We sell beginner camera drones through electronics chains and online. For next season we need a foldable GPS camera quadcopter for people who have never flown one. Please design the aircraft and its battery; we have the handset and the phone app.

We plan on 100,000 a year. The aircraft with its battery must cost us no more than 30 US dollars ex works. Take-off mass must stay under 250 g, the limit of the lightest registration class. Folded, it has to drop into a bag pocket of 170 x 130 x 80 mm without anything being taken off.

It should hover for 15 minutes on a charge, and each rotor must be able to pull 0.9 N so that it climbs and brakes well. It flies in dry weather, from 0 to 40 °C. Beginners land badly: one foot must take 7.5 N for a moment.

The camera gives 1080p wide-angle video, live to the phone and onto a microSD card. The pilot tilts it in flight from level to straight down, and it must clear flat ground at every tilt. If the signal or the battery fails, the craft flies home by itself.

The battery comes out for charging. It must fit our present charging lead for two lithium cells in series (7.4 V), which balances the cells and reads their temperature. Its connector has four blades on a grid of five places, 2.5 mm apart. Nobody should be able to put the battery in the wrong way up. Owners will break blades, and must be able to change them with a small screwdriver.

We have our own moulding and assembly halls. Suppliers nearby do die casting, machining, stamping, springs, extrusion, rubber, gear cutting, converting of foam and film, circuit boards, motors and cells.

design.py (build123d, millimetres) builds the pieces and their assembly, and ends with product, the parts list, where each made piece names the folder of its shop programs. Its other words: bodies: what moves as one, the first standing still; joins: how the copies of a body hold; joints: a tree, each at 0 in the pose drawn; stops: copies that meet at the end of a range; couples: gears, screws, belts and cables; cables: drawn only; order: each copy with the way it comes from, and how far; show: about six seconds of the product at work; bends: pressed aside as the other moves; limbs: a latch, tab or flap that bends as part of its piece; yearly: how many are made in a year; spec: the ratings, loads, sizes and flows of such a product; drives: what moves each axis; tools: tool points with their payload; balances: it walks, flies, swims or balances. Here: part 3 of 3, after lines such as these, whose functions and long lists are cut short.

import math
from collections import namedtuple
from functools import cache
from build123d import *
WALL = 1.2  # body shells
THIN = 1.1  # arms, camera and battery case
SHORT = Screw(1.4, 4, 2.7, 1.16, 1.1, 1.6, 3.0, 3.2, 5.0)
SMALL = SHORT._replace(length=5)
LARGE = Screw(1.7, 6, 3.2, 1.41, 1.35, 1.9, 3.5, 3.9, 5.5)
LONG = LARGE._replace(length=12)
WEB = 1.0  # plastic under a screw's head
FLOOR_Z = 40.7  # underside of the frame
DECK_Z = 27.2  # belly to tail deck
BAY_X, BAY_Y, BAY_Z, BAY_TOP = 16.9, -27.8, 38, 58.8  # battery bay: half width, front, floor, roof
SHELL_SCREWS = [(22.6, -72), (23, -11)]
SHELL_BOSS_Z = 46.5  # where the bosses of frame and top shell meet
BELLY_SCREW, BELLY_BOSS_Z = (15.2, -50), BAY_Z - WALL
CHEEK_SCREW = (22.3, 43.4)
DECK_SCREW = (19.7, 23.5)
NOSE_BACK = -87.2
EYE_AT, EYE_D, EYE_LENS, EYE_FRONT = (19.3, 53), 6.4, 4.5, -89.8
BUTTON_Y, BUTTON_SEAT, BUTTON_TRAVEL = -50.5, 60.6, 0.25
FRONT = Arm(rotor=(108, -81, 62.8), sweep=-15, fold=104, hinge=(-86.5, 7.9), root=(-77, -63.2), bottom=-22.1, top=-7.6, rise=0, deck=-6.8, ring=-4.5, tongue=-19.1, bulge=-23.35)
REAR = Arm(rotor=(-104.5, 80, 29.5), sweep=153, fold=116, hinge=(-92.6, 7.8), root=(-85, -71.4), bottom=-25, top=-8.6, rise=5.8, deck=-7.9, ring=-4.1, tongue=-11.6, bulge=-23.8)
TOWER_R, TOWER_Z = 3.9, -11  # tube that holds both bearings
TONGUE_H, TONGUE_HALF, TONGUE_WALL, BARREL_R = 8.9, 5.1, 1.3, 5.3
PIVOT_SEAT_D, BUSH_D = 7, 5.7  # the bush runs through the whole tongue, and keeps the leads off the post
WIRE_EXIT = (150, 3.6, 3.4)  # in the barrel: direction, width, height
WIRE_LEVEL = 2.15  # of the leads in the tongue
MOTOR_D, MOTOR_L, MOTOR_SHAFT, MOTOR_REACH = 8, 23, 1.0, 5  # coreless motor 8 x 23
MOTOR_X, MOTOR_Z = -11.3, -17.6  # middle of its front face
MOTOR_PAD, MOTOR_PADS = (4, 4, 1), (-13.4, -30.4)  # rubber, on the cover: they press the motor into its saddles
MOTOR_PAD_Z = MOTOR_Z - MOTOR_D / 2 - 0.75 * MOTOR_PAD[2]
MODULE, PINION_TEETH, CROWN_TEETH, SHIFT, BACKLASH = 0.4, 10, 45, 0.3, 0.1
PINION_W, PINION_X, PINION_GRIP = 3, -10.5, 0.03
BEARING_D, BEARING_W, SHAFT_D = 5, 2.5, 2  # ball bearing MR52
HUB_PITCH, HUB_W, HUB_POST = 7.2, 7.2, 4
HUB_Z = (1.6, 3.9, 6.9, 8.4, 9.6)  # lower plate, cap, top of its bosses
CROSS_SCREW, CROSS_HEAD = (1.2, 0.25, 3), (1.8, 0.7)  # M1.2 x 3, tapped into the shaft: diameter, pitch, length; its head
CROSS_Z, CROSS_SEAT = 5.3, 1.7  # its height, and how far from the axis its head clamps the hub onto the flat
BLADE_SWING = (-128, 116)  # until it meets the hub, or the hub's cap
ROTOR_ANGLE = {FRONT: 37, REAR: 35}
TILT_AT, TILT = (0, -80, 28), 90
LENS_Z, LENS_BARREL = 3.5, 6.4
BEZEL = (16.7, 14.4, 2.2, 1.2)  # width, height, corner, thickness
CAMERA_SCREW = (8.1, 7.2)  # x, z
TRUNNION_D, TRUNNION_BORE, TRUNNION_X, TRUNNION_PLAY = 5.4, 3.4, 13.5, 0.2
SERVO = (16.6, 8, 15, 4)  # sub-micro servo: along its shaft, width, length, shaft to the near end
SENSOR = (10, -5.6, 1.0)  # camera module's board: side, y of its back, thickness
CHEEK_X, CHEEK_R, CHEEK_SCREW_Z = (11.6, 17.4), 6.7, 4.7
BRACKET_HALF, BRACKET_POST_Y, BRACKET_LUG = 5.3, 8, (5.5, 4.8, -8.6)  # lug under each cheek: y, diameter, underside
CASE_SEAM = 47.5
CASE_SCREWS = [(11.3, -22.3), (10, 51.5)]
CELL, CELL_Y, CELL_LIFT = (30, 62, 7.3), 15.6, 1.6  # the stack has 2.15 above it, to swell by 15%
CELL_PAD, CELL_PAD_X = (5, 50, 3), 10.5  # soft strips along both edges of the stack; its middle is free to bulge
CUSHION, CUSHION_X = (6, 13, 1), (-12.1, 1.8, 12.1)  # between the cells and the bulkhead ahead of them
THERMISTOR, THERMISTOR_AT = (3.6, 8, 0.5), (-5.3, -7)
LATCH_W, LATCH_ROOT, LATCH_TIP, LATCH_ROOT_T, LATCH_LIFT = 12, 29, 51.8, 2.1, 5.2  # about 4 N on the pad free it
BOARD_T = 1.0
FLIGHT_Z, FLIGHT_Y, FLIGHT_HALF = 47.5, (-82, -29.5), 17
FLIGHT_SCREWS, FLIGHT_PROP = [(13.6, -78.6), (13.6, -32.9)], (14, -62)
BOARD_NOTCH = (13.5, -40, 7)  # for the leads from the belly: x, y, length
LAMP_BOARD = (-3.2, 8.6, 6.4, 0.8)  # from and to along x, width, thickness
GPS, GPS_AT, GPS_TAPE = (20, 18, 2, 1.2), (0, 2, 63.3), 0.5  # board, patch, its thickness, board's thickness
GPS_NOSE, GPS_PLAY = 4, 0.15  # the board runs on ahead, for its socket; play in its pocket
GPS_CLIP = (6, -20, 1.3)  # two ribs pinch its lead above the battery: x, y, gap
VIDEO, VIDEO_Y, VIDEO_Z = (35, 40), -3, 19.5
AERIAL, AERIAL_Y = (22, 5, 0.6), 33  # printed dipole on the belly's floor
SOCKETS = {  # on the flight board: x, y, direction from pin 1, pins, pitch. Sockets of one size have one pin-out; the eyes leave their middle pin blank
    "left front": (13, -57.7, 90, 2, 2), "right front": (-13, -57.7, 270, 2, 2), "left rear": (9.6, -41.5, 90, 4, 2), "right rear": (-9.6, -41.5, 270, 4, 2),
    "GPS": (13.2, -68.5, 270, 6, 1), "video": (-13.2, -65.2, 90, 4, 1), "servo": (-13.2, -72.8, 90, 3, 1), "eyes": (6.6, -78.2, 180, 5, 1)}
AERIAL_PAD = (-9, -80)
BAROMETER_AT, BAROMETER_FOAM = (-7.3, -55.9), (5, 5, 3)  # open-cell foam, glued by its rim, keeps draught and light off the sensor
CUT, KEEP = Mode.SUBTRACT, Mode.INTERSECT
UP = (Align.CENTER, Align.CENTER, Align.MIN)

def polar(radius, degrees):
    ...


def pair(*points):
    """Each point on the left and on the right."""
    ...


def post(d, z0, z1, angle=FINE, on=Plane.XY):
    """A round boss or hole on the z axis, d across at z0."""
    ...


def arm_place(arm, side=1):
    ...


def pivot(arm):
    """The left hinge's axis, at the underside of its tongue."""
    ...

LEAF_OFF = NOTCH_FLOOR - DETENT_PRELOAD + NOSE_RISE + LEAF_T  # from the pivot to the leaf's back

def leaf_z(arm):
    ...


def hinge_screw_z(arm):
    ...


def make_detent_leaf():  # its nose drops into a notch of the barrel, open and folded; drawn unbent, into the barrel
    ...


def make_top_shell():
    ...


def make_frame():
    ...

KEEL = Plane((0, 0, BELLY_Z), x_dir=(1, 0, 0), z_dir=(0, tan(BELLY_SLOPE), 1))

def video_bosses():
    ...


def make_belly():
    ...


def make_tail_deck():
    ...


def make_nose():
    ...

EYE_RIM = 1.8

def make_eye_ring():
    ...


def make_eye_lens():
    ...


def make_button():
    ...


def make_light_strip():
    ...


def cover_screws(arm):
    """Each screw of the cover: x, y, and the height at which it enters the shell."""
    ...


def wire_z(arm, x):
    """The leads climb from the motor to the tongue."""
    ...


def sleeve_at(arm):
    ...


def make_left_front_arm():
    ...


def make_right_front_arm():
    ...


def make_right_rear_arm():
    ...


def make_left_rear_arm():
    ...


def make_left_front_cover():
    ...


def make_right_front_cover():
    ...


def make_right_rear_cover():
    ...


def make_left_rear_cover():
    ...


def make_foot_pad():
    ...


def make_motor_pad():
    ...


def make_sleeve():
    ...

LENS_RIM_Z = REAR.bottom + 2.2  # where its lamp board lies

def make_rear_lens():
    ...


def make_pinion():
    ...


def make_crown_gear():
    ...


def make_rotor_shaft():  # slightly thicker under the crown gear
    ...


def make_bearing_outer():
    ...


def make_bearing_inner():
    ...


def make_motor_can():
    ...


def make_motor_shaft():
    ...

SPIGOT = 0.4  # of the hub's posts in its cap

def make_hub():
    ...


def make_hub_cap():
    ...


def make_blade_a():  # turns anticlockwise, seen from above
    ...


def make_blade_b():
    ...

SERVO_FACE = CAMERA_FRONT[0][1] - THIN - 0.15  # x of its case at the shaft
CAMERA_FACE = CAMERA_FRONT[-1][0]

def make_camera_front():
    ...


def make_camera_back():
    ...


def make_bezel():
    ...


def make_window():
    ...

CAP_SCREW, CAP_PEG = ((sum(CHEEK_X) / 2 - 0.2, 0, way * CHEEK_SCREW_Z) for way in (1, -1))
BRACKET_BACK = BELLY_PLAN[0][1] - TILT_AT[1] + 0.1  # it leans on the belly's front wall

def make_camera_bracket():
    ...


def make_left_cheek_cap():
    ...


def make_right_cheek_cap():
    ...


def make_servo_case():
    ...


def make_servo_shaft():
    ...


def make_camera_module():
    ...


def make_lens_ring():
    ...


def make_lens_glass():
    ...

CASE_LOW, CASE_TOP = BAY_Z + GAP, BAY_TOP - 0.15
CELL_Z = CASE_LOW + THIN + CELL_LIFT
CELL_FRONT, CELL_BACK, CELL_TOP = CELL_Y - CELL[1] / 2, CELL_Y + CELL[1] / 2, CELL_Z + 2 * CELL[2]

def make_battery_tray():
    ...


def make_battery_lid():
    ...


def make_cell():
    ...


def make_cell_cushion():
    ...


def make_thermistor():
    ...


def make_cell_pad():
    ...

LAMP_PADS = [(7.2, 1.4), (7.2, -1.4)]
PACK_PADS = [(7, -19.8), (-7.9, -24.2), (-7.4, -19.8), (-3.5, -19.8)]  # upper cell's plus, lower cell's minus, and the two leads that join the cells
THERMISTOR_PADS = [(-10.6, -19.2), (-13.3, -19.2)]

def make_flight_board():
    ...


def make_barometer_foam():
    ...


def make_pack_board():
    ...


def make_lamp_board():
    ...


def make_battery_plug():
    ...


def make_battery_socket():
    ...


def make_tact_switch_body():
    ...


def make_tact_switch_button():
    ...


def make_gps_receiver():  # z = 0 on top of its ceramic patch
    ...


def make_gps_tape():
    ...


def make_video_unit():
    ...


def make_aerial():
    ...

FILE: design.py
def make_screw(screw):
    with BuildPart() as piece:
        with BuildSketch(Plane.XZ):
            Polygon((0, -screw.length), (0.15, -screw.length), (screw.d / 2, 0.8 * screw.d - screw.length), (screw.d / 2, 0), (screw.head / 2, 0),
                    (screw.head / 2, 0.58 * screw.height), (0.35 * screw.head, screw.height), (0, screw.height), align=None)
        revolve(axis=Axis.Z)
        with BuildSketch(Plane.XY.offset(screw.height)):
            Rectangle(0.55 * screw.head, 0.35)
            Rectangle(0.35, 0.55 * screw.head)
        extrude(amount=-0.6 * screw.height, mode=CUT)
    return piece.part


def make_cross_screw():
    (d, pitch, length), (head, height) = CROSS_SCREW, CROSS_HEAD
    with BuildPart() as screw:
        Cylinder(head / 2, height, align=UP)
        fillet(screw.edges().group_by(Axis.Z)[-1], 0.35 * height)
        with Locations((0, 0, height)):
            Box(2 * head, 0.3, height, mode=CUT)
        add(post(d, 0, -length, 0))
        chamfer(screw.edges().group_by(Axis.Z)[0], 0.6 * pitch)
    return screw.part


# ---- Where the copies stand. The four corners: left front, right front, left rear, right rear

CORNERS = {"left front": (FRONT, 1), "right front": (FRONT, -1), "left rear": (REAR, -1), "right rear": (REAR, 1)}
ARMS = [arm_place(arm, side) for arm, side in CORNERS.values()]
HUBS = [Location(place.position, (0, 0, ROTOR_ANGLE[arm] if side > 0 else 180 - ROTOR_ANGLE[arm])) for place, (arm, side) in zip(ARMS, CORNERS.values())]
BLADES = [[hub * Rot(0, 0, turn) * Pos(HUB_PITCH, 0) for turn in (0, 180)] for hub in HUBS]
MOTORS = [place * Plane((MOTOR_X, 0, MOTOR_Z), x_dir=(0, 0, 1), z_dir=(1, 0, 0)).location for place in ARMS]
BEARINGS = [place * Pos(0, 0, z) for place in ARMS for z in (-BEARING_W, TOWER_Z)]
LEAVES = [Location((side * (pivot(arm)[0] - LEAF_OFF), pivot(arm)[1], leaf_z(arm)), (0, 0, 90 - 90 * side)) for arm in (FRONT, REAR) for side in (1, -1)]
PADS = [place * Pos(x, 0, MOTOR_PAD_Z) for place in ARMS for x in MOTOR_PADS]
SLEEVES = [place * Pos(x, side * y, z) * Rot(0, 90, 0) for place, (arm, side) in zip(ARMS, CORNERS.values()) for x, y, z in [sleeve_at(arm)]]
CAMERA = Pos(TILT_AT)
FORWARD, DOWNWARD = Rot(90, 0, 0), Rot(180, 0, 0)  # turn a piece's z axis that way
EYES = [Pos(side * EYE_AT[0], NOSE_BACK, EYE_AT[1]) * FORWARD * Rot(0, 0, 90 + 90 * side) for side in (1, -1)]
LAMPS = [*(eye * Pos(0, 0, -EYE_RIM - LAMP_BOARD[3]) for eye in EYES),
         *(place * Pos(0, 0, LENS_RIM_Z + LAMP_BOARD[3]) * Rot(0, 0, 90 * side) * Rot(0, 180, 0) for place, side in zip(ARMS[2:], (-1, 1)))]  # in the pods, their pads lie by the wall
BOARD_TOP = FLIGHT_Z + BOARD_T
PLUG_AT = Pos(0, BAY_Y - 0.4, BOARD_TOP)
SWITCH_AT = Pos(0, BUTTON_Y, BOARD_TOP)
WINDOW_AT = CAMERA * Pos(0, BEZEL[3] - 0.2 - CAMERA_FACE, 0) * FORWARD
AERIAL_AT = KEEL.location * Pos(0, AERIAL_Y, WALL)
GPS_TOP = Pos(GPS_AT) * Pos(0, 0, -GPS_TAPE)


def from_below(points, z):
    return [Pos(x, y, z) * DOWNWARD for x, y in pair(*points)]


def from_above(points, z):
    return [Pos(x, y, z) for x, y in pair(*points)]


SCREWS = {  # each group of screws: size and places
    "Cover screw": (SMALL, [place * Pos(x, side * y, z - WEB) * DOWNWARD for place, (arm, side) in zip(ARMS, CORNERS.values()) for x, y, z in cover_screws(arm)]),
    "Blade screw": (SHORT, [blade * Pos(0, 0, HUB_Z[2] + SPIGOT + WEB) for blades in BLADES for blade in blades]),
    "Hinge screw": (LONG, [place for arm in (FRONT, REAR) for place in from_below([pivot(arm)[:2]], hinge_screw_z(arm))]),
    "Belly screw": (LARGE, from_below([BELLY_SCREW], BELLY_BOSS_Z - WEB) + from_above([CHEEK_SCREW], DECK_Z + WEB)),
    "Shell screw": (SMALL, from_below(SHELL_SCREWS, SHELL_BOSS_Z - WEB) + from_below([DECK_SCREW], FLOOR_Z - WEB)),
    "Board screw": (SHORT, from_above(FLIGHT_SCREWS, BOARD_TOP) + [Pos(x, y, VIDEO_Z + BOARD_T) for x, y in video_bosses()]),
    "Camera screw": (SMALL, [*(CAMERA * Pos(x, WEB, z) * Rot(-90, 0, 0) for x, z in pair(CAMERA_SCREW)), *(CAMERA * Pos(x, -WEB - 0.4, z) * FORWARD for x, _, z in pair(CAP_SCREW)),
                             *from_above([(sum(CHEEK_X) / 2, TILT_AT[1] + BRACKET_POST_Y)], FLOOR_Z + WALL)]),
    "Battery screw": (SMALL, from_below(CASE_SCREWS, CASE_SEAM - WEB)),
}

if __name__ == "__main__":
    screw = {size: make_screw(size) for size in (SHORT, SMALL, LARGE, LONG)}
    leaf, eye_ring, eye_lens, lamp_board, foot_pad, lens, cell = make_detent_leaf(), make_eye_ring(), make_eye_lens(), make_lamp_board(), make_foot_pad(), make_rear_lens(), make_cell()
    can, motor_shaft, pinion, crown, shaft = make_motor_can(), make_motor_shaft(), make_pinion(), make_crown_gear(), make_rotor_shaft()
    outer, inner, hub, hub_cap, cross_screw, blade_a, blade_b = make_bearing_outer(), make_bearing_inner(), make_hub(), make_hub_cap(), make_cross_screw(), make_blade_a(), make_blade_b()
    motor_pad, sleeve, cell_pad, cushion = make_motor_pad(), make_sleeve(), make_cell_pad(), make_cell_cushion()
    assembly = Compound(children=[
        Location() * make_frame(),  # Frame-1
        Location() * make_top_shell(),  # Top shell-1
        Location() * make_belly(),  # Belly-1
        Location() * make_tail_deck(),  # Tail deck-1
        Location() * make_nose(),  # Nose-1
        *[place * eye_ring for place in EYES],  # Eye ring
        *[place * eye_lens for place in EYES],  # Eye lens
        *[place * lamp_board for place in LAMPS],  # Lamp board
        Location() * make_button(),  # Power button-1
        Location() * make_light_strip(),  # Light strip-1
        *[place * leaf for place in LEAVES],  # Detent leaf
        ARMS[0] * make_left_front_arm(),  # Left front arm-1
        ARMS[1] * make_right_front_arm(),  # Right front arm-1
        ARMS[2] * make_left_rear_arm(),  # Left rear arm-1
        ARMS[3] * make_right_rear_arm(),  # Right rear arm-1
        ARMS[0] * make_left_front_cover(),  # Left front cover-1
        ARMS[1] * make_right_front_cover(),  # Right front cover-1
        ARMS[2] * make_left_rear_cover(),  # Left rear cover-1
        ARMS[3] * make_right_rear_cover(),  # Right rear cover-1
        *[place * Pos(0, 0, -FRONT.rotor[2]) * foot_pad for place in ARMS[:2]],  # Foot pad
        *[place * lens for place in ARMS[2:]],  # Rear lens
        *[place * can for place in MOTORS],  # Motor can
        *[place * motor_shaft for place in MOTORS],  # Motor shaft
        *[place * motor_pad for place in PADS],  # Motor pad
        *[place * sleeve for place in SLEEVES],  # Wire sleeve
        *[place * Pos(0, 0, PINION_X - MOTOR_X) * pinion for place in MOTORS],  # Pinion
        *[place * crown for place in ARMS],  # Crown gear
        *[place * outer for place in BEARINGS],  # Bearing outer ring
        *[place * inner for place in BEARINGS],  # Bearing inner ring
        *[place * shaft for place in HUBS],  # Rotor shaft
        *[place * hub for place in HUBS],  # Hub
        *[place * hub_cap for place in HUBS],  # Hub cap
        *[place * Pos(0, CROSS_SEAT, CROSS_Z) * Rot(-90, 0, 0) * cross_screw for place in HUBS],  # Cross screw
        *[place * blade_a for place in BLADES[0] + BLADES[3]],  # Blade A
        *[place * blade_b for place in BLADES[1] + BLADES[2]],  # Blade B
        CAMERA * make_camera_bracket(),  # Camera bracket-1
        CAMERA * make_left_cheek_cap(),  # Left cheek cap-1
        CAMERA * make_right_cheek_cap(),  # Right cheek cap-1
        CAMERA * make_camera_front(),  # Camera front-1
        CAMERA * make_camera_back(),  # Camera back-1
        WINDOW_AT * make_bezel(),  # Bezel-1
        WINDOW_AT * make_window(),  # Window-1
        CAMERA * Pos(0, 0, LENS_Z) * make_camera_module(),  # Camera module-1
        CAMERA * Pos(0, 0, LENS_Z) * make_lens_ring(),  # Lens ring-1
        CAMERA * Pos(0, 0, LENS_Z) * make_lens_glass(),  # Lens glass-1
        CAMERA * make_servo_case(),  # Servo case-1
        CAMERA * make_servo_shaft(),  # Servo shaft-1
        Location() * make_battery_tray(),  # Battery tray-1
        Location() * make_battery_lid(),  # Battery lid-1
        *[Pos(0, CELL_Y, CELL_Z + k * CELL[2]) * cell for k in range(2)],  # Cell
        *[Pos(side * CELL_PAD_X, CELL_Y, CELL_TOP) * cell_pad for side in (1, -1)],  # Cell pad
        *[Pos(x, CELL_FRONT, CELL_Z + CELL[2]) * FORWARD * cushion for x in CUSHION_X],  # Cell cushion
        Pos(*THERMISTOR_AT, CELL_TOP) * make_thermistor(),  # Thermistor-1
        Pos(0, 0, CASE_SEAM) * make_pack_board(),  # Pack board-1
        PLUG_AT * make_battery_socket(),  # Battery socket-1
        Pos(0, 0, FLIGHT_Z) * make_flight_board(),  # Flight board-1
        Pos(*BAROMETER_AT, BOARD_TOP) * make_barometer_foam(),  # Barometer foam-1
        PLUG_AT * make_battery_plug(),  # Battery plug-1
        SWITCH_AT * make_tact_switch_body(),  # Switch body-1
        SWITCH_AT * make_tact_switch_button(),  # Switch plunger-1
        GPS_TOP * make_gps_receiver(),  # GPS receiver-1
        GPS_TOP * make_gps_tape(),  # GPS tape-1
        Pos(0, VIDEO_Y, VIDEO_Z) * make_video_unit(),  # Video unit-1
        AERIAL_AT * make_aerial(),  # Video aerial-1
        *[place * screw[SMALL] for place in SCREWS["Cover screw"][1]],  # Cover screw
        *[place * screw[SHORT] for place in SCREWS["Blade screw"][1]],  # Blade screw
        *[place * screw[LONG] for place in SCREWS["Hinge screw"][1]],  # Hinge screw
        *[place * screw[LARGE] for place in SCREWS["Belly screw"][1]],  # Belly screw
        *[place * screw[SMALL] for place in SCREWS["Shell screw"][1]],  # Shell screw
        *[place * screw[SHORT] for place in SCREWS["Board screw"][1]],  # Board screw
        *[place * screw[SMALL] for place in SCREWS["Camera screw"][1]],  # Camera screw
        *[place * screw[SMALL] for place in SCREWS["Battery screw"][1]],  # Battery screw
    ])


# ---- The product

GREY, BLACK, BLUE = "#8b8e90 plastic", "#1d1d1f plastic", "#0f6fd0 plastic"
X, Y, Z = [1, 0, 0], [0, 1, 0], [0, 0, 1]
BACK, AHEAD, BELOW = Y, [0, -1, 0], [0, 0, -1]
GEAR_RATIO = CROWN_TEETH / PINION_TEETH
MOTOR_NM, MOTOR_RPM, MESH = (0.002, 0.0025), 52000, 0.9  # torque at 1.6 and at 2 A, speed without load; efficiency of the gears
THRUST, LANDING = 0.9, 7.5  # N: a rotor at 2 A and 8000 rpm (it hovers at 6700); three times the weight on one foot, for a moment
PARK = 95  # of a folded rotor's hub, from its arm
FOLDED_BLADES = (97, -83)


def copies(name, *numbers):
    return [f"{name}-{n}" for n in numbers]


def made(name, material, finish, **more):
    return {name: {"folder": name.lower().replace(" ", "_"), "material": material, "finish": finish, **more}}


def unit(bought, **parts):
    return {name.replace("_", " "): {"bought": bought, "material": material, "finish": finish, "grams": grams} for name, (material, finish, grams) in parts.items()}


def at(place, *point):
    return list((place * Pos(*point)).position)


def way(place, *direction):
    return list((place * Pos(*direction)).position - place.position)


def put(names, side=None, travel=30):
    names = [names] if isinstance(names, str) else names
    return {"put": names, "from": side, "travel": travel} if side else {"put": names}


def parked(name):
    """Joint values of a rotor that is turned across its arm, its blades laid along it."""
    arm = CORNERS[name][0]
    return {f"{name} rotor": (PARK - ROTOR_ANGLE[arm] + arm.sweep) % 360, **{f"{name} blade {n}": angle for n, angle in enumerate(FOLDED_BLADES, 1)}}


bodies, joins, joints, stops, couples, drives, arm_steps, rotor_steps = {"body": ["Frame-1"]}, [], [], [], [], [], {}, []
for k, (name, (arm, side)) in enumerate(CORNERS.items(), 1):
    place, up, rear = ARMS[k - 1], [0, 0, side], arm is REAR
    shell, cover = f"{name.capitalize()} arm-1", f"{name.capitalize()} cover-1"
    can, motor_shaft, pinion, crown, shaft, hub, cap, cross_screw, leaf = (f"{piece}-{k}" for piece in ("Motor can", "Motor shaft", "Pinion", "Crown gear", "Rotor shaft", "Hub", "Hub cap", "Cross screw", "Detent leaf"))
    outers, inners, blade_screws = (copies(piece, 2 * k - 1, 2 * k) for piece in ("Bearing outer ring", "Bearing inner ring", "Blade screw"))
    blades, screws = copies("Blade A" if side > 0 else "Blade B", 1 + 2 * rear, 2 + 2 * rear), copies("Cover screw", *range(5 * k - 4, 5 * k + 1))
    pads, sleeve = copies("Motor pad", 2 * k - 1, 2 * k), f"Wire sleeve-{k}"
    fittings = [f"Rear lens-{k - 2}", f"Lamp board-{k}"] if rear else [f"Foot pad-{k}"]
    bodies |= {f"{name} arm": [shell, cover, can, sleeve, *pads, *outers, *screws, *fittings], f"{name} motor": [motor_shaft, pinion], f"{name} rotor": [shaft, crown, hub, cap, cross_screw, *inners, *blade_screws]}
    joins += [*([ring, shell, "press"] for ring in outers), [crown, shaft, "press"], [pinion, motor_shaft, "press"], [hub, shaft, "press"],
              *([pad, cover, "glue"] for pad in pads),  # self-adhesive
              [*fittings, "glue"] if rear else [fittings[0], cover, "press"]]
    # The user parks the blades, then folds the rear arms, then the front ones; only the detent holds an arm, and nothing interlocks them
    first = parked(name) if rear else parked(name) | parked(name.replace("front", "rear")) | {f"{name.replace('front', 'rear')} fold": REAR.fold}
    joints += [{"name": f"{name} fold", "type": "hinge", "on": "body", "moves": f"{name} arm", "at": at(place, arm.hinge[0], side * arm.hinge[1], arm.tongue), "axis": up,
                "range": [0, arm.fold], "after": first, "holds_by": [leaf, shell]},
               {"name": f"{name} rotor", "type": "hinge", "on": f"{name} arm", "moves": f"{name} rotor", "at": at(place, 0, 0, 0), "axis": up},
               {"name": f"{name} motor", "type": "hinge", "on": f"{name} arm", "moves": f"{name} motor", "at": at(MOTORS[k - 1], 0, 0, 0), "axis": way(place, side, 0, 0)}]
    stops += [{"joint": f"{name} fold", "at": angle, "between": [shell, "Belly-1" if rear else "Frame-1"]} for angle in (0, arm.fold)]
    for n, (blade, blade_place) in enumerate(zip(blades, BLADES[k - 1]), 1):
        bodies[f"{name} blade {n}"] = [blade]
        joints.append({"name": f"{name} blade {n}", "type": "hinge", "on": f"{name} rotor", "moves": f"{name} blade {n}", "at": at(blade_place, 0, 0, CROSS_Z), "axis": up, "range": list(BLADE_SWING)})
    couples.append({"follows": f"{name} motor", "drive": f"{name} rotor", "ratio": GEAR_RATIO, "between": [pinion, crown]})
    drives.append({"joint": f"{name} rotor", "by": [can, motor_shaft], "rated": MOTOR_NM[0] * GEAR_RATIO * MESH, "peak": MOTOR_NM[1] * GEAR_RATIO * MESH, "speed": 6 * MOTOR_RPM / GEAR_RATIO})
    lamp = [{"group": f"{name} lamp", "steps": [put(fittings[0]), put(fittings[1], Z, 10)]}, put(f"@{name} lamp", BELOW, 15)] if rear else []
    arm_steps[name] = {"group": f"{name} arm", "steps": [
        put(shell), put([outers[0], inners[0]], Z, 10), put([outers[1], inners[1]], BELOW, 25),
        {"group": f"{name} shaft", "steps": [put(shaft), put(crown, Z)]}, put(f"@{name} shaft", BELOW, 40),
        put(hub, Z, 10), put(cross_screw, way(HUBS[k - 1], 0, 1, 0), 10),  # the shaft's head is backed through the open pod, so that no bearing takes the push
        {"group": f"{name} motor", "steps": [put([can, motor_shaft]), put(pinion, way(place, 1, 0, 0), 10)]}, put(f"@{name} motor", BELOW, 20),
        *lamp, put(sleeve, BELOW, 20), {"group": f"{name} cover", "steps": [put(cover), put(pads, Z, 10)]}, put(f"@{name} cover", BELOW, 20),
        put(screws, BELOW, 20), *([] if rear else [put(fittings, BELOW, 10)])]}
    rotor_steps += [put(blades, Z, 10), put(cap, Z, 10), put(blade_screws, Z, 10)]

CELL_PADS, CUSHIONS = copies("Cell pad", 1, 2), copies("Cell cushion", 1, 2, 3)
bodies |= {
    "camera": [*(f"{piece}-1" for piece in ("Camera front", "Camera back", "Bezel", "Window", "Camera module", "Lens ring", "Lens glass", "Servo case")), *copies("Camera screw", 1, 2)],
    "battery": [*(f"{piece}-1" for piece in ("Battery tray", "Battery lid", "Thermistor", "Pack board", "Battery socket")), *copies("Cell", 1, 2), *CELL_PADS, *CUSHIONS,
                *copies("Battery screw", 1, 2, 3, 4)],
    "button": ["Power button-1", "Switch plunger-1"]}
joins += [*([f"Eye ring-{n}", other, "glue"] for n in (1, 2) for other in ("Nose-1", f"Lamp board-{n}", f"Eye lens-{n}")), ["Light strip-1", "Top shell-1", "glue"],
          ["Video aerial-1", "Belly-1", "glue"], ["GPS tape-1", "Top shell-1", "glue"], ["GPS receiver-1", "GPS tape-1", "glue"],
          ["Battery plug-1", "Flight board-1", "solder"], ["Switch body-1", "Flight board-1", "solder"], ["Battery socket-1", "Pack board-1", "solder"], ["Barometer foam-1", "Flight board-1", "glue"],
          ["Cell-1", "Battery tray-1", "glue"], ["Cell-2", "Cell-1", "glue"], *([piece, "Cell-2", "glue"] for piece in (*CELL_PADS, *CUSHIONS, "Thermistor-1")),
          ["Camera bracket-1", "Belly-1", "press"],
          *([piece, "Camera front-1", "glue"] for piece in ("Bezel-1", "Window-1", "Camera module-1")),
          *([piece, "Camera module-1", "glue"] for piece in ("Lens ring-1", "Lens glass-1"))]
joints += [{"name": "camera tilt", "type": "hinge", "on": "body", "moves": "camera", "at": list(TILT_AT), "axis": X, "range": [0, TILT]},
           {"name": "battery", "type": "slide", "on": "body", "moves": "battery", "at": [0, CELL_Y, CASE_SEAM], "axis": BACK, "range": [0, 82], "comes_out": True, "after": {"latch": LATCH_LIFT}},
           {"name": "button", "type": "slide", "on": "body", "moves": "button", "at": [0, BUTTON_Y, BUTTON_SEAT], "axis": BELOW, "range": [0, BUTTON_TRAVEL], "holds_by": ["Switch body-1", "Switch plunger-1"]}]
stops.append({"joint": "latch", "at": LATCH_LIFT, "between": ["latch", "Battery lid-1"]})
drives.append({"joint": "camera tilt", "by": ["Servo shaft-1", "Servo case-1"], "rated": 0.01, "peak": 0.03, "speed": 400})

order = [
    put("Belly-1"), put(["Video unit-1", "Video aerial-1"], Z, 40), put(copies("Board screw", 5, 6, 7, 8), Z, 40),
    {"group": "camera", "steps": [
        put("Camera front-1"), put(["Camera module-1", "Lens ring-1", "Lens glass-1"], BACK, 20), put(["Servo case-1", "Servo shaft-1"], BACK, 20), put("Camera back-1", BACK, 20),
        put(copies("Camera screw", 1, 2), BACK, 20), put("Bezel-1", AHEAD, 10), put("Window-1", AHEAD, 10)]},
    {"group": "camera mount", "steps": [put("Camera bracket-1"), put("@camera", AHEAD), put(["Left cheek cap-1", "Right cheek cap-1"], AHEAD), put(copies("Camera screw", 3, 4), AHEAD)]},
    put("@camera mount", AHEAD, 40),  # the belly is still open: the camera's lead is plugged into the video unit from above
    arm_steps["left rear"], arm_steps["right rear"], put("@left rear arm", Z), put("@right rear arm", Z), put(copies("Detent leaf", 3, 4), Z, 20),
    {"group": "frame", "steps": [put("Frame-1"), put("Tail deck-1", BELOW), put(copies("Shell screw", 5, 6), BELOW)]},
    put("@frame", Z),  # the leads of the rear arms, the servo and the video unit are passed up its wire ways before it is lowered
    put(copies("Belly screw", 3, 4), Z, 40), put(copies("Belly screw", 1, 2) + copies("Hinge screw", 3, 4), BELOW, 40), put(copies("Camera screw", 5, 6), Z, 20),
    {"group": "flight board", "steps": [put("Flight board-1"), put("Battery plug-1", Z, 10), put(["Switch body-1", "Switch plunger-1"], Z, 10), put("Barometer foam-1", Z, 10)]},
    put("@flight board", Z, 20), put(copies("Board screw", 1, 2, 3, 4), Z, 20),
    *({"group": f"eye {n}", "steps": [put(f"Eye ring-{n}"), put(f"Eye lens-{n}", AHEAD, 10), put(f"Lamp board-{n}", BACK, 10)]} for n in (1, 2)),
    {"group": "nose", "steps": [put("Nose-1"), put("@eye 1", BACK, 10), put("@eye 2", BACK, 10)]}, put("@nose", Z, 20),
    arm_steps["left front"], arm_steps["right front"], put("@left front arm", Z), put("@right front arm", Z), put(copies("Detent leaf", 1, 2), Z, 20),
    {"group": "top", "steps": [put("Top shell-1"), put(["Light strip-1", "Power button-1", "GPS tape-1"], BELOW), put("GPS receiver-1", BELOW)]},
    put("@top", Z), put(copies("Shell screw", 1, 2, 3, 4) + copies("Hinge screw", 1, 2), BELOW, 45),
    *rotor_steps,
    {"group": "battery", "steps": [
        {"group": "cells", "steps": [put("Cell-1"), put("Cell-2", Z, 20), put([*CELL_PADS, "Thermistor-1"], Z, 10), put(CUSHIONS, AHEAD, 10)]}, put("Battery tray-1"), put("@cells", Z, 20),
        {"group": "pack board", "steps": [put("Pack board-1"), put("Battery socket-1", Z, 10)]}, put("@pack board", Z, 15),
        put("Battery lid-1", Z, 20), put(copies("Battery screw", 1, 2, 3, 4), BELOW, 20)]},
    put("@battery", BACK, 90)]

# Supply and signals
#   Battery, 7.4 V, 4.8 A in hover and 8.5 A at most: cells -> 15 A fuse on the pack board -> keyed blade socket and plug -> flight board.
#   Two more poles bring out the cells' mid point, behind a 1 A fuse, and their thermistor. The controller measures each cell, and lands before either is flat.
#   The pack is charged out of the craft by its balancing USB lead, which takes all four poles and is left out.
#   Four motors, 7.4 V, 1.3 A in hover: a low-side MOSFET, a freewheel diode and a 20 milliohm shunt each on the flight board, two leads through each arm's hinge.
#   The controller reads each shunt through an amplifier of gain 20, holds that motor's mean current to the 2 A of its plug, and stops all four when a blocked rotor has stayed at that limit for 0.3 s.
#   5 V, 0.8 A, step-down converter on the flight board: video unit (four-core lead, with its serial line) and tilt servo (three-core lead).
#   3.3 V, 0.15 A, regulator on the flight board: controller, inertial sensor, barometer, radio, shunt amplifiers, and the GPS and compass (six-core lead).
#   Lamps, 7.4 V, 10 mA each: one transistor switches the eyes and the rear pods; two leads each. The eyes share a plug of five poles, which fits no other socket.
#   The camera module is fed by the video unit, through the right trunnion.
#   The power button carries 0.1 mA: it wakes the converter, which the controller then holds on. Pressed again, it stops the motors; so does the handset's stop key.

def lead(d, colour, *stretches):
    """A cable through stretches of (body, place, points); it runs smoothly from point to point."""
    stations = [(body, Vector(at(place, *point))) for body, place, points in stretches for point in points]
    spots = [stations[0][1], *(point for _, point in stations), stations[-1][1]]
    ways = [((c - b).normalized() if c != b else Vector()) + ((b - a).normalized() if a != b else Vector()) for a, b, c in zip(spots, spots[1:], spots[2:])]
    return {"d": d, "finish": f"{colour} rubber", "through": [[body, list(point), list(direction.normalized())] for (body, point), direction in zip(stations, ways)]}


def loom(colours, *stretches):
    """A lead of several thin cores, side by side."""
    shifts = [polar(0.3 + 0.03 * len(colours), 360 * k / len(colours)) for k in range(len(colours))]
    return [lead(0.5, colour, *((body, place, [tuple(Vector(point) + (shift.X, 0.7 * shift.Y, 0.7 * shift.Y)) for point in points]) for body, place, points in stretches))
            for colour, shift in zip(colours, shifts)]


def socket_pin(name, pin=None):
    x, y, direction, pins, pitch = SOCKETS[name]
    return Vector(x, y, BOARD_TOP) + polar(pitch * ((pin or (pins + 1) / 2) - (pins + 1) / 2), direction)


def into_socket(name, pin=None, outward=1, high=8):
    """The last bend of a lead, from the board's side down into its plug."""
    x, y, z = socket_pin(name, pin)
    return [(x + 2.6 * outward, y, z + high), (x, y, z + high - 3), (x, y, z)]


def through_arm(arm, side, across, up, tier):
    """From behind the motor, through the sleeve, between the cover's wells, round the bush and out of the barrel; round the bush the leads lie in tiers."""
    (hx, hy), root = arm.hinge, arm.root[0]
    x, y, z = sleeve_at(arm)
    plan = [(root + 32, -4.3), (x + 2.5, y), (x - 2.5, y), (root + 19, -1.6), (root + 8.5, 2.2), (hx + 9, hy - 1.6)]
    ring = (BUSH_D / 2 + BARREL_R - TONGUE_WALL) / 2
    turn = [Vector(hx, hy) + polar(radius, angle) for radius, angle in ((ring + 0.6, 25), (ring, 60), (ring, 95), (ring + 0.1, 128), (BARREL_R + 0.5, WIRE_EXIT[0]))]
    return [*((u, side * (v + across), (z if abs(u - x) < 3 else wire_z(arm, u)) + up) for u, v in plan), *((p.X, side * p.Y, arm.tongue + WIRE_LEVEL + tier) for p in turn)]


def arm_leads(name, place):
    arm, side = CORNERS[name]
    hand, back, leads = math.copysign(1, place.position.X), MOTOR_X - MOTOR_L + 0.4, []
    for pin, (colour, way_up) in enumerate(zip(("red", "blue") if side < 0 else ("white", "black"), (1, -1)), 1):
        starts = [(pin, 0.8, colour, 0.4 * (arm is REAR), [(back, side * 1.3 * way_up, MOTOR_Z), (back - 3.5, side * (1.1 * way_up - 1.3), MOTOR_Z + 0.4 + 0.3 * way_up)])]
        if arm is REAR:
            x, y = LAMP_PADS[pin - 1]
            flank, top = -side * 5.2 + 0.35 * way_up, LENS_RIM_Z + LAMP_BOARD[3]
            lamp = [(-side * y, -side * x, top), (-side * y - 0.7, -side * (x + 0.3 * side * way_up), top + 1.2), (-6, flank - side * 1.6, MOTOR_Z - 2.6 + 0.3 * way_up),
                    (MOTOR_X, flank, MOTOR_Z - 2.3 + 0.3 * way_up), (back - 2, flank, MOTOR_Z - 1.5 + 0.3 * way_up)]
            starts.append((pin + 2, 0.6, "yellow" if pin == 1 else "black", -0.4, lamp))
        for number, d, finish, across, start in starts:
            up, y, tier = 0.45 * way_up, socket_pin(name, number).Y, way_up * (0.45 if arm is FRONT else 0.7 if number < 3 else 0.25)
            if arm is FRONT:
                inside = [(17.5, -46.8, 45.4 + up), (14, -50, 44.8 + up), (16.6, -53.6, 45 + up), (18.4, y + 1.5, 48.5), (18, y + 0.3, 53.5)]
            else:
                inside = [(18.6, 27.2 + across, 20.2 + up), (14.5, 30.5 + across, 20.8 + up), (10.5 - across, 27, 22.5 + up), (12.5 - across, 19, 25.5 + up), (14 - across, 5, 29.5 + up), (15.2 - across, -27, 31.5 + up),
                          (15 - across, BOARD_NOTCH[1] + 0.5 + (y + 41.5) / 3, 39), (15 - across, BOARD_NOTCH[1] + (y + 41.5) / 1.6, 49), (14.6, y, 54)]
            leads.append(lead(d, finish, (f"{name} arm", place, start + through_arm(arm, side, across, up, tier)),
                              ("body", Location(), [(hand * x, y, z) for x, y, z in inside] + into_socket(name, number, hand))))
    return leads

def down_the_wire_way(y):
    """From a socket on the right, back over the board and down into the belly."""
    return [(-17.2, -52, 57.3 + (y + 40) / 4), (-17, y - 2, 53), (-16.6, y, 47), (-16.4, y, 38)]


def out_of_camera(z):
    """Through the right trunnion and the bracket's arm."""
    x = -sum(CHEEK_X) / 2
    return ("body", CAMERA, [(-TRUNNION_X + 1, 0, z), (x - 0.1, 2.6, z), (x, 9, z - 0.5), (x, BRACKET_BACK + 3, z - 0.5)])


HERE, VIDEO_TOP = Location(), VIDEO_Z + 4
cables = [  # the leads end in JST plugs, which are left out; the video unit's and the camera's come with them
    *(cable for name, place in zip(CORNERS, ARMS) for cable in arm_leads(name, place)),
    *(lead(0.6, colour, ("body", LAMPS[n], [(*LAMP_PADS[pad], 0), (*LAMP_PADS[pad], -1.5)]),
           ("body", HERE, [tuple(socket_pin("eyes", 3 * n + pad + 1) + step) for step in (Vector(1 - 6 * n, -1.8, 6 + pad), Vector(0, 0, 4), Vector())]))
      for n in (0, 1) for pad, colour in enumerate(("red", "black"))),
    *loom(("red", "black", "white", "green", "yellow", "blue"), ("body", GPS_TOP, [(0, -GPS[0] / 2 - GPS_NOSE, -1), (1.5, -GPS[0] / 2 - GPS_NOSE - 2.5, -1.4)]),
         ("body", HERE, [(*GPS_CLIP[:2], 61.2), (6.8, -28, 60.6), (11, -48, 58.6), (12.2, -62, 57.5), *into_socket("GPS", high=7)[1:]])),
    *loom(("red", "black", "white", "yellow"), ("body", HERE, [*into_socket("video", high=7)[:0:-1], (-14.5, -62, 56.6), *down_the_wire_way(-38.5), (-12, -35, 30), (3, -28, 27), (5.5, VIDEO_Y - 17.5, VIDEO_TOP + 3), (5.5, VIDEO_Y - 17.5, VIDEO_TOP)])),
    *loom(("brown", "red", "orange"), ("camera", CAMERA, [(SERVO_FACE - SERVO[0], 0, -1), (-9.6, 0, -0.7)]), out_of_camera(-0.6),
         ("body", HERE, [(-11.3, -55, 28), (-11.3, -47, 30.5), *down_the_wire_way(-41.5)[::-1], (-16.6, -66, 56.4), *into_socket("servo", high=7)[1:]])),
    *loom(("red", "black", "white", "green"), ("camera", CAMERA, [(-3, SENSOR[1], 2), (-4.2, -4.9, 1.8), (-7.3, -4.8, 1.3), (-8.5, -2.6, 0.9), (-10.2, -0.3, 0.6)]), out_of_camera(0.6),
         ("body", HERE, [(-10.5, -54, 29.5), (-7, -30, 28), (-6.5, VIDEO_Y - 17.5, VIDEO_TOP + 3), (-6.5, VIDEO_Y - 17.5, VIDEO_TOP)])),
    *(lead(1.3, colour, ("battery", HERE, [(x, CELL_FRONT, CELL_Z + 3), (x, CELL_FRONT - 2.4, CELL_Z + 3), (x, y, CASE_SEAM - 1.6), (x, y, CASE_SEAM)] if low else
                       [(x, CELL_FRONT, CASE_SEAM + 4.2), (x, CELL_FRONT - 2.4, CASE_SEAM + 4.2), (x, y, CASE_SEAM + 2.4), (x, y, CASE_SEAM + BOARD_T)]))
      for (x, y), colour, low in zip(PACK_PADS, ("red", "black", "black", "red"), (False, True, False, True))),
    *(lead(0.4, "white", ("battery", HERE, [(start, THERMISTOR_AT[1] - THERMISTOR[1] / 2, CELL_TOP + 0.25), (start, CELL_FRONT + 0.6, CELL_TOP), (start, CELL_FRONT - 0.5, CELL_TOP - 1.6),
                                            (start, CELL_FRONT - 1.4, CASE_SEAM + 4.6), (start - 0.6, y, CASE_SEAM + 5.4), (x + 1, y, CASE_SEAM + 5), (x, y, CASE_SEAM + BOARD_T)]))
      for (x, y), start in zip(THERMISTOR_PADS, (THERMISTOR_AT[0] - 0.4, THERMISTOR_AT[0] + 0.4))),
    lead(0.6, "white", ("body", HERE, [(*AERIAL_PAD, BOARD_TOP), (*AERIAL_PAD, BOARD_TOP + 4), (-8, -76, 57), (-7, -55.5, 57.8)])),  # 2.4 GHz aerial, a quarter wave
    lead(1.1, "grey", ("body", HERE, [(0, VIDEO_Y + 18, VIDEO_Z + 2.2), (0, VIDEO_Y + 22, VIDEO_Z + 2.2), (0, 27, 19)]), ("body", AERIAL_AT, [(0, 0, AERIAL[2])])),  # WiFi aerial
]

ROTORS = {f"{name} rotor": parked(name)[f"{name} rotor"] for name in CORNERS}
STOWED = {joint: angle for name in CORNERS for joint, angle in parked(name).items() if "blade" in joint}


def folds(arm, angle):
    return {f"{name} fold": angle for name, corner in CORNERS.items() if corner[0] is arm}


product = {
    "name": "Folding GPS camera quadcopter",
    "yearly": 100000,
    "pieces": {
        **{name: piece for shell in ("Frame", "Top shell", "Belly", "Tail deck", "Nose", "Power button", "Camera bracket", "Left cheek cap", "Right cheek cap", "Camera front", "Camera back", "Battery tray", "Battery lid",
                                     *(f"{corner.capitalize()} {part}" for corner in CORNERS for part in ("arm", "cover"))) for name, piece in made(shell, "ABS", GREY).items()},
        **made("Eye ring", "PC", "white plastic"), **made("Eye lens", "PC", "#3a3c40 plastic"), **made("Light strip", "PC", BLUE), **made("Rear lens", "PC", BLUE),
        **made("Bezel", "ABS", "white plastic"), **made("Window", "acrylic", "#26262e plastic"), **made("Foot pad", "rubber", "black rubber"),
        **made("Detent leaf", "stainless spring steel 301", "steel", flexible=True), **made("Crown gear", "acetal (POM)", "white plastic"), **made("Pinion", "PA6", "#e6dfc8 plastic"),
        **made("Rotor shaft", "stainless steel 304", "steel"), **made("Hub", "PA6", BLACK), **made("Hub cap", "PA6", BLACK), **made("Blade A", "PA6", BLACK), **made("Blade B", "PA6", BLACK),
        **made("Motor pad", "rubber", "black rubber"), **made("Cell pad", "foam", "black foam"), **made("Cell cushion", "foam", "black foam"), **made("GPS tape", "foam", "grey foam"),
        **made("Barometer foam", "foam", "black foam"), **made("Flight board", "FR4", "green"), **made("Pack board", "FR4", "green"), **made("Lamp board", "FR4", "white"),
        **unit("coreless motor 8 x 23, knurled shaft 1, 7.4 V, 52000 rpm, 2.3 A", Motor_can=("steel, nickel plated", "nickel", 5.8), Motor_shaft=("stainless steel", "steel", 0.2)),
        **unit("ball bearing MR52ZZ 2 x 5 x 2.5", Bearing_outer_ring=("bearing steel", "steel", 0.14), Bearing_inner_ring=("bearing steel", "steel", 0.06)),
        **unit("sub-micro camera servo 2 g, plastic gears, output with two flats, 5 V, 0.03 N m", Servo_case=("ABS", "black plastic", 2.0), Servo_shaft=("POM", "white plastic", 0.1)),
        **unit("camera module 1080p, 150 deg lens, 3.3 V", Camera_module=("PC", "black plastic", 1.1), Lens_ring=("aluminium", "chrome", 0.03), Lens_glass=("glass", "#1f3a44 plastic", 0.05)),
        **unit("tactile switch 6 x 6 x 5, surface mount, 1.6 N", Switch_body=("PA6", "black plastic", 0.25), Switch_plunger=("POM", "grey plastic", 0.03)),
        **unit("lithium polymer pouch cell 733059, 3.7 V, 1200 mAh, 25 C, 62 long with its 15 A protection module", Cell=("foil pouch, lithium polymer", "silver foil", 28.5)),
        **unit("NTC thermistor 10k, film type, with leads", Thermistor=("polyimide", "#c8862a plastic", 0.03)),
        **unit("blade battery connector plug, 4 poles, keyed, pitch 2.5, 15 A", Battery_plug=("PA6, brass", "black plastic", 0.8)),
        **unit("blade battery connector socket, 4 poles, keyed, pitch 2.5, 15 A", Battery_socket=("PA6, phosphor bronze", "black plastic", 0.8)),
        **unit("GPS receiver module with compass and 18 x 18 x 2 patch, 3.3 V", GPS_receiver=("ceramic, FR4", "#d8c9a8 plastic", 4.5)),
        **unit("5 GHz WiFi video module with microSD slot, 5 V 2 W", Video_unit=("FR4", "#1c5a35 plastic", 7)),
        **unit("5 GHz printed dipole antenna, self-adhesive, with coaxial lead", Video_aerial=("FR4, copper", "black plastic", 0.2)),
        "Cross screw": {"bought": "miniature screw M1.2 x 3, head 1.8, slotted, with locking patch", "material": "stainless steel 304", "finish": "blackened steel", "grams": 0.033,
                        "threads": [{"male": True, "d": CROSS_SCREW[0], "pitch": CROSS_SCREW[1], "from": [0, 0, 0], "to": [0, 0, -CROSS_SCREW[2]]}]},
        **unit("silicone sleeve 1.8 x 3.4 x 4, strain relief", Wire_sleeve=("silicone", "black rubber", 0.03)),
        **{name: {"bought": f"TAPPING {size.d}x{size.length}", "finish": "blackened steel"} for name, (size, _) in SCREWS.items()},
    },
    "bodies": bodies, "joins": joins, "joints": joints, "stops": stops, "couples": couples, "drives": drives,
    "limbs": [{"name": "latch", "of": "Battery tray-1", "box": [[-LATCH_W / 2 - 0.3, LATCH_ROOT, CASE_LOW - 5], [LATCH_W / 2 + 0.3, LATCH_TIP + 0.3, CASE_LOW + LATCH_ROOT_T + 0.2]],
               "at": [0, LATCH_ROOT, CASE_LOW + THIN / 2], "axis": X, "range": [0, LATCH_LIFT]}],
    "bends": [[f"Detent leaf-{k}", f"{name.capitalize()} arm-1"] for k, name in enumerate(CORNERS, 1)],
    "tools": [{"on": "Lens glass-1", "at": at(CAMERA, 0, -CAMERA_FACE, LENS_Z), "payload_kg": 0}],
    "balances": True,
    "cables": cables,
    "order": order,
    "show": [
        {"move": {**{rotor: 720 for rotor in ROTORS}, "camera tilt": TILT}, "seconds": 1.6, "steady": True},
        {"move": {**{rotor: 1080 + angle for rotor, angle in ROTORS.items()}, "camera tilt": 0}, "seconds": 1.4, "steady": True},
        {"move": STOWED, "seconds": 0.6}, {"move": folds(REAR, REAR.fold), "seconds": 0.9}, {"move": folds(FRONT, FRONT.fold), "seconds": 0.9}],
    "spec": {"grams": 248, "size": [None, None, 75], "volts": 7.4, "watts": 35, "run_hours": 0.25,
             "loads": [*({"on": hub, "newtons": THRUST, "way": Z} for hub in copies("Hub", 1, 3)), {"on": "Foot pad-1", "newtons": LANDING, "way": Z}]},
}
